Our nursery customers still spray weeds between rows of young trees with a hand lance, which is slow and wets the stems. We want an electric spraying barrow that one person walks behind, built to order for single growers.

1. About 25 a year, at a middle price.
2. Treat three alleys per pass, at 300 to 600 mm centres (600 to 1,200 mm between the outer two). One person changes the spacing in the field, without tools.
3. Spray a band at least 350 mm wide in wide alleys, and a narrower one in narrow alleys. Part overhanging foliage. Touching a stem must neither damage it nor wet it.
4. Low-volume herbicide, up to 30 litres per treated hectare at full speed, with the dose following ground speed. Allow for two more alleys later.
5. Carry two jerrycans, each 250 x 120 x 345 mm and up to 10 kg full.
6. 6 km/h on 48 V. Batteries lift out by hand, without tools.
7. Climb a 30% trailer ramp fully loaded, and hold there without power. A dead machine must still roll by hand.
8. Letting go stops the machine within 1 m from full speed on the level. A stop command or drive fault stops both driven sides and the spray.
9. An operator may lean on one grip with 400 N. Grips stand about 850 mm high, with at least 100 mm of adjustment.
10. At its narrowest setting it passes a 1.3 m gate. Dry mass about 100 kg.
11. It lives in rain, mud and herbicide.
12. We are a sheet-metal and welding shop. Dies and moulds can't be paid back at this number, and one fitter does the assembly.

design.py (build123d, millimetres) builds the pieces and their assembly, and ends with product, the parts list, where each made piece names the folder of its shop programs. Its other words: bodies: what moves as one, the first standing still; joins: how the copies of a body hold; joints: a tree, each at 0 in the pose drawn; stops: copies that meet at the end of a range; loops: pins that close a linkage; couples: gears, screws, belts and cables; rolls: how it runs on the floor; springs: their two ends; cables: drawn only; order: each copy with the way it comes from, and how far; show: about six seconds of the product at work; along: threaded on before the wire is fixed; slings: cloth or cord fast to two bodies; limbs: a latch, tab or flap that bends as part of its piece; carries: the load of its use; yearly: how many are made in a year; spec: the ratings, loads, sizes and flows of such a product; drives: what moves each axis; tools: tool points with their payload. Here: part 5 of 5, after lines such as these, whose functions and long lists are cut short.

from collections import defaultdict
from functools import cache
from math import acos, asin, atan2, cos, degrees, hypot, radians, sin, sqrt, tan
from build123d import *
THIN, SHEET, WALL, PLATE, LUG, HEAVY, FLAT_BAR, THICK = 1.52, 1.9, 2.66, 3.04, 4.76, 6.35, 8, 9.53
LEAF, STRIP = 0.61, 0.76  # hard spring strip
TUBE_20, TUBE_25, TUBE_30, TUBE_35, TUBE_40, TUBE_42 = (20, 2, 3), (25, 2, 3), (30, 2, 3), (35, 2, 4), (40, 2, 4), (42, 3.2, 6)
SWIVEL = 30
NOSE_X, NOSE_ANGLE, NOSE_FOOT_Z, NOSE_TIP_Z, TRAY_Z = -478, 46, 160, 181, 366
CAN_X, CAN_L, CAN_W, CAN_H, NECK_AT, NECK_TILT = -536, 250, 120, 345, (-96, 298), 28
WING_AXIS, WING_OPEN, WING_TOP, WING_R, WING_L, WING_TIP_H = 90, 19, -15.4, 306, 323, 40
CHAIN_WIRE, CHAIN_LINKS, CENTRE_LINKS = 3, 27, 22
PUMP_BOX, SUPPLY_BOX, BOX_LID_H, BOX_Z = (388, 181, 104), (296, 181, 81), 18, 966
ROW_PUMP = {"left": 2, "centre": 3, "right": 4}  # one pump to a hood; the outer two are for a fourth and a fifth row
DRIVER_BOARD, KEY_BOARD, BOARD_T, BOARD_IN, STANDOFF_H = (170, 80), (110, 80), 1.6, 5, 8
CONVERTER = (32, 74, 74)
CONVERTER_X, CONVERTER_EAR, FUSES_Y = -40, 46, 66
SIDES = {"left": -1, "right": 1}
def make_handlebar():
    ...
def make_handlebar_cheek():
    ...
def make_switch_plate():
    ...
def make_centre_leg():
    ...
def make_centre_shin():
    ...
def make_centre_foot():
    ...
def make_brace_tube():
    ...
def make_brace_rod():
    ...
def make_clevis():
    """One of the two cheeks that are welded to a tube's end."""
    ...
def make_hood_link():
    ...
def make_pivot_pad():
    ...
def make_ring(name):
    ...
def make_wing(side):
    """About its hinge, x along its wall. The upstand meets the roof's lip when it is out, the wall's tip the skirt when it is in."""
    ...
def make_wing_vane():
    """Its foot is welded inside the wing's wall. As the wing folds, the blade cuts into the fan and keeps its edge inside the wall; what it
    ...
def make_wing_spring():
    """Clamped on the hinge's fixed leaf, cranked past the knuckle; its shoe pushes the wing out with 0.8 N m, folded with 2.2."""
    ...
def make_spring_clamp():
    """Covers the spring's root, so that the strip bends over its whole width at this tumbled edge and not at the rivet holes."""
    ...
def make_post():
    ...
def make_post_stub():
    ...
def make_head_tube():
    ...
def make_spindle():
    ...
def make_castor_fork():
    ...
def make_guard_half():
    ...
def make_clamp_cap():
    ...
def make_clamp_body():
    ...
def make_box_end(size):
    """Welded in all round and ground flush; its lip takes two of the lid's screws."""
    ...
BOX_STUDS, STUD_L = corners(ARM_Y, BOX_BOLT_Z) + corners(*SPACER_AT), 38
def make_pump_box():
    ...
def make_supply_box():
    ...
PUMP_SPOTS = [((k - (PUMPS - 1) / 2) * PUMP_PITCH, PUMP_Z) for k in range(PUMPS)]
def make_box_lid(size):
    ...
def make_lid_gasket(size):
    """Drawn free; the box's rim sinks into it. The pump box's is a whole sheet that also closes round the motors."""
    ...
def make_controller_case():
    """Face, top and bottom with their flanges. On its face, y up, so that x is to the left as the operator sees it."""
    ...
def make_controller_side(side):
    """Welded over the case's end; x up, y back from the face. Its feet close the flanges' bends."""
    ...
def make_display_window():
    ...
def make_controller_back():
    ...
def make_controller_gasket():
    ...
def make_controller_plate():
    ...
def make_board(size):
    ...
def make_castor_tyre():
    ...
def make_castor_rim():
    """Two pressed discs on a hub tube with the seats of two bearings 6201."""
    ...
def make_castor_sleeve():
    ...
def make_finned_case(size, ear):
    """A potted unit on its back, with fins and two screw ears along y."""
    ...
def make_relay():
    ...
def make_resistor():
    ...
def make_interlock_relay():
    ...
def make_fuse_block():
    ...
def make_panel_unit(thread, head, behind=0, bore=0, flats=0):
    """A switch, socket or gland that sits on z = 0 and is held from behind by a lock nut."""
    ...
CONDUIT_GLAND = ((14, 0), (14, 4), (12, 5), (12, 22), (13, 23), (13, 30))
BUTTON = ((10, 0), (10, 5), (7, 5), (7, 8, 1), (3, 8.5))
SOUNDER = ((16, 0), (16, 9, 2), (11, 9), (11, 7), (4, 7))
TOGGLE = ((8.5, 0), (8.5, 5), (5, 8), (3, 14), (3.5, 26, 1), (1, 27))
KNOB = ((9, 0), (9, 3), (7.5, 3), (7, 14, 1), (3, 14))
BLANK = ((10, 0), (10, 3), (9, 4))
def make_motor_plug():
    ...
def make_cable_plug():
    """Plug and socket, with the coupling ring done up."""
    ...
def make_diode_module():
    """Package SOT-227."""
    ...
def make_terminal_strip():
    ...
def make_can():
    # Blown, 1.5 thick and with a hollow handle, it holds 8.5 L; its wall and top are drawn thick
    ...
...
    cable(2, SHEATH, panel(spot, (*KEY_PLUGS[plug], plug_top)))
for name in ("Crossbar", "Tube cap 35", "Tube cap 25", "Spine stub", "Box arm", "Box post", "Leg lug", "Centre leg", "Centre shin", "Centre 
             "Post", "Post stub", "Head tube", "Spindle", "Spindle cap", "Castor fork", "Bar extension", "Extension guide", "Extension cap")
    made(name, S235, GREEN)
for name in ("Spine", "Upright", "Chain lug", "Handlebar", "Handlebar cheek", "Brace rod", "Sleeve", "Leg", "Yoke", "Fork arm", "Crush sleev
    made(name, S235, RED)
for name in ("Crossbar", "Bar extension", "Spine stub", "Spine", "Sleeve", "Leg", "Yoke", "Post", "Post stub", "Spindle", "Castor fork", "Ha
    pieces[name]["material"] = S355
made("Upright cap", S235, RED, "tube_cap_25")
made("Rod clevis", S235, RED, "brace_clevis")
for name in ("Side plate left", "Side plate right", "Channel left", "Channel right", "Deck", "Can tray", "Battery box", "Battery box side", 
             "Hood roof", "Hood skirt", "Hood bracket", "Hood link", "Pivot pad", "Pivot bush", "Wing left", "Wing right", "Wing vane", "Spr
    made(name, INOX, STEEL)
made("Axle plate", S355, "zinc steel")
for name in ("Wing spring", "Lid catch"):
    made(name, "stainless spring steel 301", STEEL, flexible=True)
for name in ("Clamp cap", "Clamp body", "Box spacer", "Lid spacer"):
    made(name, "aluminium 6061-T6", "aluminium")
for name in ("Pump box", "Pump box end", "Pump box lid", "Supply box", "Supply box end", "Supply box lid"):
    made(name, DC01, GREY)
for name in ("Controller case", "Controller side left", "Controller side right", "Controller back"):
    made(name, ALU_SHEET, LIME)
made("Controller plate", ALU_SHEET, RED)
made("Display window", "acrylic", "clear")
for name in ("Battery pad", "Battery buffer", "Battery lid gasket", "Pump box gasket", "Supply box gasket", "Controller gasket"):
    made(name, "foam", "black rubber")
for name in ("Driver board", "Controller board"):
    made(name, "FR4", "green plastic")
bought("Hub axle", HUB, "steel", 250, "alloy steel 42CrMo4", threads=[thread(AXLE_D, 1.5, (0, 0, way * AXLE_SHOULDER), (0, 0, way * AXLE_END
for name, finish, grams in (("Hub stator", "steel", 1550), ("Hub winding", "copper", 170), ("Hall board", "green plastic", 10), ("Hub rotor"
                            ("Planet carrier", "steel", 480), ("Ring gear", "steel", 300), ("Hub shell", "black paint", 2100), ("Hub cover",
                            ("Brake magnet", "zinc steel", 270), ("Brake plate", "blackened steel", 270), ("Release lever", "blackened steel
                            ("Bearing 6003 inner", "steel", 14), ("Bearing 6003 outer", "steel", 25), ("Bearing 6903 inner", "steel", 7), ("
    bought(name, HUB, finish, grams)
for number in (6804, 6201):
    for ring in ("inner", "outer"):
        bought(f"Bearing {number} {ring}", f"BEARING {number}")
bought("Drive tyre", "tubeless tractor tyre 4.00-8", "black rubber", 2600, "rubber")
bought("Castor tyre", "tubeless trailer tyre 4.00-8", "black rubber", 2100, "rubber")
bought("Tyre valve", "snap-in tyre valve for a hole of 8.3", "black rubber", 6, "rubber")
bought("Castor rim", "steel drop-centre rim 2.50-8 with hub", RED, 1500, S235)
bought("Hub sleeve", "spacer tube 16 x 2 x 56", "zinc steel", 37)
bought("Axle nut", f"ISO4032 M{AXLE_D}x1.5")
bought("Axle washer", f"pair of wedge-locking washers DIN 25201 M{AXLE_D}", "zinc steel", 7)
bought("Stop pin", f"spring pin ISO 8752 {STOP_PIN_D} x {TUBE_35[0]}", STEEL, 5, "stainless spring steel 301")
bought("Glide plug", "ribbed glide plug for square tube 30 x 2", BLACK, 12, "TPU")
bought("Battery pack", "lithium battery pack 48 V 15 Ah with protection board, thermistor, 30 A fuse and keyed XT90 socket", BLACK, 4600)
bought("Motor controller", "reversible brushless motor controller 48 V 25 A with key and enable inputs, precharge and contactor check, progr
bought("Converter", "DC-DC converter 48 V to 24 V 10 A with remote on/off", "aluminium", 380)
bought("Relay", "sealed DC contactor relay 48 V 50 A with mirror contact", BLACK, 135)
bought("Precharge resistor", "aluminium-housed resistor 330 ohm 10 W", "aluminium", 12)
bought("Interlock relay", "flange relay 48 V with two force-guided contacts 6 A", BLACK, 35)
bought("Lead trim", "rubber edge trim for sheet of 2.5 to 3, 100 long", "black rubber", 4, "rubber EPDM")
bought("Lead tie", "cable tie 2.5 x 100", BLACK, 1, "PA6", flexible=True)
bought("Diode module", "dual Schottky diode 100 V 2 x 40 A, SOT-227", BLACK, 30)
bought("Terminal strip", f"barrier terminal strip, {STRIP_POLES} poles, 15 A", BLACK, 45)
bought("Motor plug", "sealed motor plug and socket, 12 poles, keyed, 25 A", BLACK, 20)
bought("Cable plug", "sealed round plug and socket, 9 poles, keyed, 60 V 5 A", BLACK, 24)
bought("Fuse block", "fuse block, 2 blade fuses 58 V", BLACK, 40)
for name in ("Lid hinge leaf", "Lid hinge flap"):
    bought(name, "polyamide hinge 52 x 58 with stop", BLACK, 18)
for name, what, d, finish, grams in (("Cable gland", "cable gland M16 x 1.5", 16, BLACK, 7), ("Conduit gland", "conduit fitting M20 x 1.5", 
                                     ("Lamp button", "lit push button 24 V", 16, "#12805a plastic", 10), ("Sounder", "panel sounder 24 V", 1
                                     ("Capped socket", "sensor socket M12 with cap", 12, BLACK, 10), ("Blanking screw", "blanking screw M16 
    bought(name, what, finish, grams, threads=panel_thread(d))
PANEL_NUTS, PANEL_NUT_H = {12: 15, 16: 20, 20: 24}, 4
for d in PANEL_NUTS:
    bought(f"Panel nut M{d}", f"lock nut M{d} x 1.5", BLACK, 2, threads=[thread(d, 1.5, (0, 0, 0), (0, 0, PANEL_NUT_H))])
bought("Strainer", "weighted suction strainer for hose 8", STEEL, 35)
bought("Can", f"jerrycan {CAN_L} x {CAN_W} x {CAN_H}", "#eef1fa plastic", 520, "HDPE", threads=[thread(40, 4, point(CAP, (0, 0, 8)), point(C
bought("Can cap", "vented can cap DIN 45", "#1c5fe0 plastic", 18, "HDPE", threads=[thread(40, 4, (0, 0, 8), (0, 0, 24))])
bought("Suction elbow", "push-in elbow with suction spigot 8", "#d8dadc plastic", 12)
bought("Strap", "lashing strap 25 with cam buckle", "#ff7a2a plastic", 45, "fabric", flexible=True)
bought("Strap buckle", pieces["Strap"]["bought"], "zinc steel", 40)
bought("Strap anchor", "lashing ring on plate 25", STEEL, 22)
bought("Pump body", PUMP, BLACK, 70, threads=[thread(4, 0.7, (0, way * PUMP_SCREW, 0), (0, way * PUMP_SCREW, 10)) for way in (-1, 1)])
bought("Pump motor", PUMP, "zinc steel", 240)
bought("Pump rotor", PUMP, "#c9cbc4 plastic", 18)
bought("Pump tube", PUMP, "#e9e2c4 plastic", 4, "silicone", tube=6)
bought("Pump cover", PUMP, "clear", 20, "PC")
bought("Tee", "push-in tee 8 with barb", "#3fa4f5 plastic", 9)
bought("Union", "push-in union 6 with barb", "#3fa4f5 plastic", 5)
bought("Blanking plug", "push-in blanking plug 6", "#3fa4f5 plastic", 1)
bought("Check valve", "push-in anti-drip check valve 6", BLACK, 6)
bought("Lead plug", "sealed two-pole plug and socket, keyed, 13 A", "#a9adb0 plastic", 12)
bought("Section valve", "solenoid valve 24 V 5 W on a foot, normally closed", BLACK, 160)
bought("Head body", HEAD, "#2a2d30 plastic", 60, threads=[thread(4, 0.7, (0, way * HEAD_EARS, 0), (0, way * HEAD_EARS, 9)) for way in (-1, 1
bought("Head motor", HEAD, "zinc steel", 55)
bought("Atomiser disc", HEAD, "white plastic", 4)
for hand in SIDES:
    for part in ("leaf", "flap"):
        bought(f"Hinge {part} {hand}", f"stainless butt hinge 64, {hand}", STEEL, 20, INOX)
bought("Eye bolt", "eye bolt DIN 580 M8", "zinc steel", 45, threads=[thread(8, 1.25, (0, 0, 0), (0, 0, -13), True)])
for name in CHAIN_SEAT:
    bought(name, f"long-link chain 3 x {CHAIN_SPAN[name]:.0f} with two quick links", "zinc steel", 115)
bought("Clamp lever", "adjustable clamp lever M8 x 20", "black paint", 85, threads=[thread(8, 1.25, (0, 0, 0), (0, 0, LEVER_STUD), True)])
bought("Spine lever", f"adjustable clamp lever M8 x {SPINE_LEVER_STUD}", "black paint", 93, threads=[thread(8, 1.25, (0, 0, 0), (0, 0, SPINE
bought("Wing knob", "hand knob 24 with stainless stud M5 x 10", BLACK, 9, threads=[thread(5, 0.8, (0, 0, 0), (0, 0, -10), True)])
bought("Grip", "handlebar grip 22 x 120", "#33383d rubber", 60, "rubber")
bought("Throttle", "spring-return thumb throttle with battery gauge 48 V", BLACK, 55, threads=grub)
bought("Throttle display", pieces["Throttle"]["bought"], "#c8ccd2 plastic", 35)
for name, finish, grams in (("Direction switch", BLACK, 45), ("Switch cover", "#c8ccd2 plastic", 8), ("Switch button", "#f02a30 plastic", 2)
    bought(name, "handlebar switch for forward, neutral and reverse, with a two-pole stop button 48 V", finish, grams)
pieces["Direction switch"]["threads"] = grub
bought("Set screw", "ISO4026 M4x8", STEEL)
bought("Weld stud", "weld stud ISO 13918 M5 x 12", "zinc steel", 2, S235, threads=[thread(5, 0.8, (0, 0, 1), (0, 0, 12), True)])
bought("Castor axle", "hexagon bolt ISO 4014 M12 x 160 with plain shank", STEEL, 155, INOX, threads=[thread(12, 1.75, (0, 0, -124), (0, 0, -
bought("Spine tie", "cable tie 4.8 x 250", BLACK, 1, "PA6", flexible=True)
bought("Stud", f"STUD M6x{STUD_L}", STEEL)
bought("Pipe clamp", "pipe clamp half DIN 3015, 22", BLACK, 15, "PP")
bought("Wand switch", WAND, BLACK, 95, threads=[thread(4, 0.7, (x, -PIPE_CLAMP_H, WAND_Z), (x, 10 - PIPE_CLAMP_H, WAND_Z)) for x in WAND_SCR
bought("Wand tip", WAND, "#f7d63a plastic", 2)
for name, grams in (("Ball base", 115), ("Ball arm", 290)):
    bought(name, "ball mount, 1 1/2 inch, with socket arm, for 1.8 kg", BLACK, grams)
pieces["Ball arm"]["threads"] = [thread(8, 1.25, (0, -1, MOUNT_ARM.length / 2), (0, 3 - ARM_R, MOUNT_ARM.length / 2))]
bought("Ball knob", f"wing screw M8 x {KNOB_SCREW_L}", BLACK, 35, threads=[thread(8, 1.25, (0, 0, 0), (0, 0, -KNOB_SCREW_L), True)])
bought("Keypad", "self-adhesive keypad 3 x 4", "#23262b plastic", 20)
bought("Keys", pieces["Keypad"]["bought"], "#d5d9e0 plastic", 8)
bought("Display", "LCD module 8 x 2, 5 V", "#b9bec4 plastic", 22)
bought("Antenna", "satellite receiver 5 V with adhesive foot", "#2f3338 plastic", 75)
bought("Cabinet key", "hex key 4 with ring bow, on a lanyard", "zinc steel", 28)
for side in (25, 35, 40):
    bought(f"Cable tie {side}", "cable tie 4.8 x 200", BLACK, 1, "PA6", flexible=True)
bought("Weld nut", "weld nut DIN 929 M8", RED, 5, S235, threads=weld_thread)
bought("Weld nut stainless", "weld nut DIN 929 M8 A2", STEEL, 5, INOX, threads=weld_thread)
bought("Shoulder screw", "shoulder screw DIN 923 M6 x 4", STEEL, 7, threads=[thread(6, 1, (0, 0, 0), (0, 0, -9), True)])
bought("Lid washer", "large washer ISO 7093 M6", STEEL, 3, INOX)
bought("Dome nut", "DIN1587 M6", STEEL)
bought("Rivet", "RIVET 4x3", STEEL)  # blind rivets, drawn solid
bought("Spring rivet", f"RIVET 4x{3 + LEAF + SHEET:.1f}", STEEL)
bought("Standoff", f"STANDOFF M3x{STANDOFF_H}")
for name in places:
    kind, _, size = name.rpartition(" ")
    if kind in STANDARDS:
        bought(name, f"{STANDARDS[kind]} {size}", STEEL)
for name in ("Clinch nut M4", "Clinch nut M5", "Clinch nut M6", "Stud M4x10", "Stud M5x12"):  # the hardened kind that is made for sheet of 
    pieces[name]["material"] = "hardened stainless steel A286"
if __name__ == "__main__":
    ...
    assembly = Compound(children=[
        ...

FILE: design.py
        *[place * make_head_motor() for place in places["Head motor"]],  # Head motor
        *[place * make_head_disc() for place in places["Atomiser disc"]],  # Atomiser disc
        *[place * make_button_screw(4, 10) for place in places["Button screw M4x10"]],  # Button screw M4x10
        *[place * make_button_screw(5, 6) for place in places["Button screw M5x6"]],  # Button screw M5x6
        *[place * make_panel_unit(20, CONDUIT_GLAND, bore=16) for place in places["Conduit gland"]],  # Conduit gland
        *[place * make_nut(20, PANEL_NUTS[20], PANEL_NUT_H) for place in places["Panel nut M20"]],  # Panel nut M20
        *[place * make_lock_nut(8) for place in places["Lock nut M8"]],  # Lock nut M8
        *[place * make_wing(-1) for place in places["Wing left"]],  # Wing left
        *[place * make_wing_hinge(False, -1) for place in places["Hinge leaf left"]],  # Hinge leaf left
        *[place * make_wing_hinge(True, -1) for place in places["Hinge flap left"]],  # Hinge flap left
        *[place * make_wing(1) for place in places["Wing right"]],  # Wing right
        *[place * make_wing_hinge(False, 1) for place in places["Hinge leaf right"]],  # Hinge leaf right
        *[place * make_wing_hinge(True, 1) for place in places["Hinge flap right"]],  # Hinge flap right
        *[place * make_wing_spring() for place in places["Wing spring"]],  # Wing spring
        *[place * make_spring_clamp() for place in places["Spring clamp"]],  # Spring clamp
        *[place * make_wing_vane() for place in places["Wing vane"]],  # Wing vane
        *[place * make_rivet(3 + LEAF + SHEET) for place in places["Spring rivet"]],  # Spring rivet
        *[place * make_ring("pivot_bush") for place in places["Pivot bush"]],  # Pivot bush
        *[place * make_pivot_pad() for place in places["Pivot pad"]],  # Pivot pad
        *[place * make_hood_link() for place in places["Hood link"]],  # Hood link
        *[place * make_hex_bolt(8, 20) for place in places["Hex bolt M8x20"]],  # Hex bolt M8x20
        *[place * make_button_screw(8, 25) for place in places["Button screw M8x25"]],  # Button screw M8x25
        *[place * make_chain(CHAIN_SPAN["Chain"], CHAIN_LINKS) for place in places["Chain"]],  # Chain
        *[place * make_motor_plug() for place in places["Motor plug"]],  # Motor plug
        *[place * make_cable_plug() for place in places["Cable plug"]],  # Cable plug
        *[place * make_lead_plug() for place in places["Lead plug"]],  # Lead plug
        *[place * make_check_valve() for place in places["Check valve"]],  # Check valve
        *[place * make_can() for place in places["Can"]],  # Can
        *[place * make_strainer() for place in places["Strainer"]],  # Strainer
        *[place * make_can_cap() for place in places["Can cap"]],  # Can cap
        *[place * make_suction_elbow() for place in places["Suction elbow"]],  # Suction elbow
        *[place * make_strap() for place in places["Strap"]],  # Strap
        *[place * make_strap_buckle() for place in places["Strap buckle"]],  # Strap buckle
        *[place * make_centre_leg() for place in places["Centre leg"]],  # Centre leg
        *[place * make_centre_shin() for place in places["Centre shin"]],  # Centre shin
        *[place * make_centre_foot() for place in places["Centre foot"]],  # Centre foot
        *[place * make_cable_tie(TUBE_35[0], TUBE_35[2]) for place in places["Cable tie 35"]],  # Cable tie 35
        *[place * make_cable_tie(TUBE_25[0], TUBE_25[2]) for place in places["Cable tie 25"]],  # Cable tie 25
        *[place * make_hex_bolt(8, 60) for place in places["Hex bolt M8x60"]],  # Hex bolt M8x60
        *[place * make_brace_tube() for place in places["Brace tube"]],  # Brace tube
        *[place * make_clevis() for place in places["Brace clevis"]],  # Brace clevis
        *[place * make_brace_rod() for place in places["Brace rod"]],  # Brace rod
        *[place * make_clevis() for place in places["Rod clevis"]],  # Rod clevis
        *[place * make_hex_bolt(8, 55) for place in places["Hex bolt M8x55"]],  # Hex bolt M8x55
        *[place * make_shoulder_screw() for place in places["Shoulder screw"]],  # Shoulder screw
        *[place * make_chain(CHAIN_SPAN["Centre chain"], CENTRE_LINKS) for place in places["Centre chain"]],  # Centre chain
        *[place * make_castor_fork() for place in places["Castor fork"]],  # Castor fork
        *[place * make_spindle() for place in places["Spindle"]],  # Spindle
        *[place * make_castor_rim() for place in places["Castor rim"]],  # Castor rim
        *[place * make_castor_tyre() for place in places["Castor tyre"]],  # Castor tyre
        *[place * make_bearing_ring(6201, False) for place in places["Bearing 6201 inner"]],  # Bearing 6201 inner
        *[place * make_bearing_ring(6201, True) for place in places["Bearing 6201 outer"]],  # Bearing 6201 outer
        *[place * make_castor_sleeve() for place in places["Hub sleeve"]],  # Hub sleeve
        *[place * make_ring("wheel_spacer") for place in places["Wheel spacer"]],  # Wheel spacer
        *[place * make_guard_half() for place in places["Guard half"]],  # Guard half
        *[place * make_washer(12) for place in places["Washer M12"]],  # Washer M12
        *[place * make_hex_bolt(12, 160) for place in places["Castor axle"]],  # Castor axle
        *[place * make_lock_nut(12) for place in places["Lock nut M12"]],  # Lock nut M12
        *[place * make_post() for place in places["Post"]],  # Post
        *[place * make_post_stub() for place in places["Post stub"]],  # Post stub
        *[place * make_head_tube() for place in places["Head tube"]],  # Head tube
        *[place * make_bearing_ring(6804, False) for place in places["Bearing 6804 inner"]],  # Bearing 6804 inner
        *[place * make_bearing_ring(6804, True) for place in places["Bearing 6804 outer"]],  # Bearing 6804 outer
        *[place * make_ring("spindle_cap") for place in places["Spindle cap"]],  # Spindle cap
        *[place * make_clamp_body() for place in places["Clamp body"]],  # Clamp body
        *[place * make_clamp_cap() for place in places["Clamp cap"]],  # Clamp cap
        *[place * make_cap_screw(8, 40) for place in places["Cap screw M8x40"]],  # Cap screw M8x40
        *[place * make_handlebar() for place in places["Handlebar"]],  # Handlebar
        *[place * make_handlebar_cheek() for place in places["Handlebar cheek"]],  # Handlebar cheek
        *[place * make_throttle() for place in places["Throttle"]],  # Throttle
        *[place * make_throttle_display() for place in places["Throttle display"]],  # Throttle display
        *[place * make_direction_switch() for place in places["Direction switch"]],  # Direction switch
        *[place * make_switch_cover() for place in places["Switch cover"]],  # Switch cover
        *[place * make_switch_button() for place in places["Switch button"]],  # Switch button
        *[place * make_set_screw() for place in places["Set screw"]],  # Set screw
        *[place * make_grip() for place in places["Grip"]],  # Grip
        *[place * make_pipe_clamp() for place in places["Pipe clamp"]],  # Pipe clamp
        *[place * make_switch_plate() for place in places["Switch plate"]],  # Switch plate
        *[place * make_washer(6) for place in places["Washer M6"]],  # Washer M6
        *[place * make_hex_bolt(6, 45) for place in places["Hex bolt M6x45"]],  # Hex bolt M6x45
        *[place * make_dome_nut() for place in places["Dome nut"]],  # Dome nut
        *[place * make_wand_switch() for place in places["Wand switch"]],  # Wand switch
        *[place * make_wand_tip() for place in places["Wand tip"]],  # Wand tip
        *[place * make_ring("crush_sleeve") for place in places["Crush sleeve"]],  # Crush sleeve
        *[place * make_ring("pivot_sleeve") for place in places["Pivot sleeve"]],  # Pivot sleeve
        *[place * make_cable_tie(TUBE_35[0], TUBE_35[2], 11) for place in places["Spine tie"]],  # Spine tie
        *[place * make_washer(10) for place in places["Washer M10"]],  # Washer M10
        *[place * make_hex_bolt(10, 65) for place in places["Hex bolt M10x65"]],  # Hex bolt M10x65
        *[place * make_lock_nut(10) for place in places["Lock nut M10"]],  # Lock nut M10
        *[place * make_pump_box() for place in places["Pump box"]],  # Pump box
        *[place * make_box_end(PUMP_BOX) for place in places["Pump box end"]],  # Pump box end
        *[place * make_box_lid(PUMP_BOX) for place in places["Pump box lid"]],  # Pump box lid
        *[place * make_lid_gasket(PUMP_BOX) for place in places["Pump box gasket"]],  # Pump box gasket
        *[place * make_ring("lid_spacer") for place in places["Lid spacer"]],  # Lid spacer
        *[place * make_standoff() for place in places["Standoff"]],  # Standoff
        *[place * make_board(DRIVER_BOARD) for place in places["Driver board"]],  # Driver board
        *[place * make_button_screw(3, 6) for place in places["Button screw M3x6"]],  # Button screw M3x6
        *[place * make_pump_motor() for place in places["Pump motor"]],  # Pump motor
        *[place * make_pump_rotor() for place in places["Pump rotor"]],  # Pump rotor
        *[place * make_pump_body() for place in places["Pump body"]],  # Pump body
        *[place * make_pump_tube() for place in places["Pump tube"]],  # Pump tube
        *[place * make_pump_cover() for place in places["Pump cover"]],  # Pump cover
        *[place * make_supply_box() for place in places["Supply box"]],  # Supply box
        *[place * make_box_end(SUPPLY_BOX) for place in places["Supply box end"]],  # Supply box end
        *[place * make_box_lid(SUPPLY_BOX) for place in places["Supply box lid"]],  # Supply box lid
        *[place * make_lid_gasket(SUPPLY_BOX) for place in places["Supply box gasket"]],  # Supply box gasket
        *[place * make_finned_case(CONVERTER, CONVERTER_EAR) for place in places["Converter"]],  # Converter
        *[place * make_relay() for place in places["Relay"]],  # Relay
        *[place * make_resistor() for place in places["Precharge resistor"]],  # Precharge resistor
        *[place * make_interlock_relay() for place in places["Interlock relay"]],  # Interlock relay
        *[place * make_fuse_block() for place in places["Fuse block"]],  # Fuse block
        *[place * make_diode_module() for place in places["Diode module"]],  # Diode module
        *[place * make_terminal_strip() for place in places["Terminal strip"]],  # Terminal strip
        *[place * make_stud(6, STUD_L) for place in places["Stud"]],  # Stud
        *[place * make_ring("box_spacer") for place in places["Box spacer"]],  # Box spacer
        *[place * make_lock_nut(6) for place in places["Lock nut M6"]],  # Lock nut M6
        *[place * make_button_screw(6, 16) for place in places["Button screw M6x16"]],  # Button screw M6x16
        *[place * make_lid_washer() for place in places["Lid washer"]],  # Lid washer
        *[place * make_tee() for place in places["Tee"]],  # Tee
        *[place * make_union() for place in places["Union"]],  # Union
        *[place * make_blanking_plug() for place in places["Blanking plug"]],  # Blanking plug
        *[place * make_panel_unit(16, BLANK) for place in places["Blanking screw"]],  # Blanking screw
        *[place * make_valve() for place in places["Section valve"]],  # Section valve
        *[place * make_lock_nut(5) for place in places["Lock nut M5"]],  # Lock nut M5
        *[place * make_ball_arm() for place in places["Ball arm"]],  # Ball arm
        *[place * make_ball_base() for place in places["Ball base"]],  # Ball base
        *[place * make_ball_knob() for place in places["Ball knob"]],  # Ball knob
        *[place * make_washer(5) for place in places["Washer M5"]],  # Washer M5
        *[place * make_hex_bolt(5, 40) for place in places["Hex bolt M5x40"]],  # Hex bolt M5x40
        *[place * make_controller_plate() for place in places["Controller plate"]],  # Controller plate
        *[place * make_stud(5, 18) for place in places["Stud M5x18"]],  # Stud M5x18
        *[place * make_controller_back() for place in places["Controller back"]],  # Controller back
        *[place * make_board(KEY_BOARD) for place in places["Controller board"]],  # Controller board
        *[place * make_controller_gasket() for place in places["Controller gasket"]],  # Controller gasket
        *[place * make_controller_case() for place in places["Controller case"]],  # Controller case
        *[place * make_controller_side(-1) for place in places["Controller side left"]],  # Controller side left
        *[place * make_controller_side(1) for place in places["Controller side right"]],  # Controller side right
        *[place * make_button_screw(4, 16) for place in places["Button screw M4x16"]],  # Button screw M4x16
        *[place * make_display_window() for place in places["Display window"]],  # Display window
        *[place * make_display() for place in places["Display"]],  # Display
        *[place * make_keypad() for place in places["Keypad"]],  # Keypad
        *[place * make_keys() for place in places["Keys"]],  # Keys
        *[place * make_panel_unit(16, BUTTON, 22) for place in places["Lamp button"]],  # Lamp button
        *[place * make_panel_unit(12, TOGGLE, 20) for place in places["Toggle switch"]],  # Toggle switch
        *[place * make_nut(12, PANEL_NUTS[12], PANEL_NUT_H) for place in places["Panel nut M12"]],  # Panel nut M12
        *[place * make_panel_unit(16, SOUNDER, 18) for place in places["Sounder"]],  # Sounder
        *[place * make_panel_unit(12, KNOB, 16) for place in places["Capped socket"]],  # Capped socket
        *[place * make_antenna() for place in places["Antenna"]],  # Antenna
        *[place * make_cabinet_key() for place in places["Cabinet key"]],  # Cabinet key
    ])

product = {
    "name": "Multi E-barrow electric nursery sprayer",
    "yearly": 25,
    "pieces": pieces,
    "bodies": dict(bodies),
    "joins": joins,
    "joints": joints,
    "stops": stops,
    "loops": loops,
    "couples": couples,
    "springs": springs,
    "limbs": limbs,
    "drives": drives,
    "slings": slings,
    "cables": cables,
    "rolls": {"along": [-1, 0, 0], "wheels": [["left wheel", "Drive tyre-1"], ["right wheel", "Drive tyre-2"], ["castor wheel", "Castor tyre-1"]]},
    "tools": [{"on": f"Can tray-{k}", "at": point(frame, (CAN_X, 0, TRAY_Z + 140)), "payload_kg": 10} for k, (frame, _) in enumerate(MODULES.values(), 1)],
    "carries": [{"on": ["Can tray-1", "Can tray-2"], "newtons": 200}],
    "order": machine.steps,
    "show": [
        {"move": {"swivel": 180 - SWIVEL}, "seconds": 0.8},
        {"move": {"roll": 900, **{f"pump {k}": 720 for k in ROW_PUMP.values()}, **{f"{row} disc": 1440 for row in (*SIDES, "centre")}}, "seconds": 2.8, "steady": True},
        {"move": {"left hood": 16, "centre hood": 12, "right hood": 16}, "seconds": 0.7},
        {"move": {"left hood": 0, "centre hood": 0, "right hood": 0}, "seconds": 0.7},
        {"move": {"left track": -150, "right track": -150, "handlebar tilt": 15, **{f"{row} {hand} wing": -WING_OPEN for row in (*SIDES, "centre") for hand in SIDES}}, "seconds": 1.2},
    ],
    "spec": {
        "grams": 100000,
        "volts": 48,
        "loads": [
            {"in": "Pump tube-1", "bar": 0.5},  # what opens the check valves; the boxes' gaskets only keep out rain
            {"on": "Grip-2", "newtons": 400},  # the operator leans on one hand
        ],
        "flows": [{"of": "water", "bar": 0.5, "in": point(STANCE, (tee_x, tees[2], tee_z + TEE_DROP - 4)), "out": point(PUMP_LID, TAIL_END + (*PUMP_SPOTS[2], 0) + TAIL_WAY * (UNION_L - 3)), "bore": 2}],
    },
}
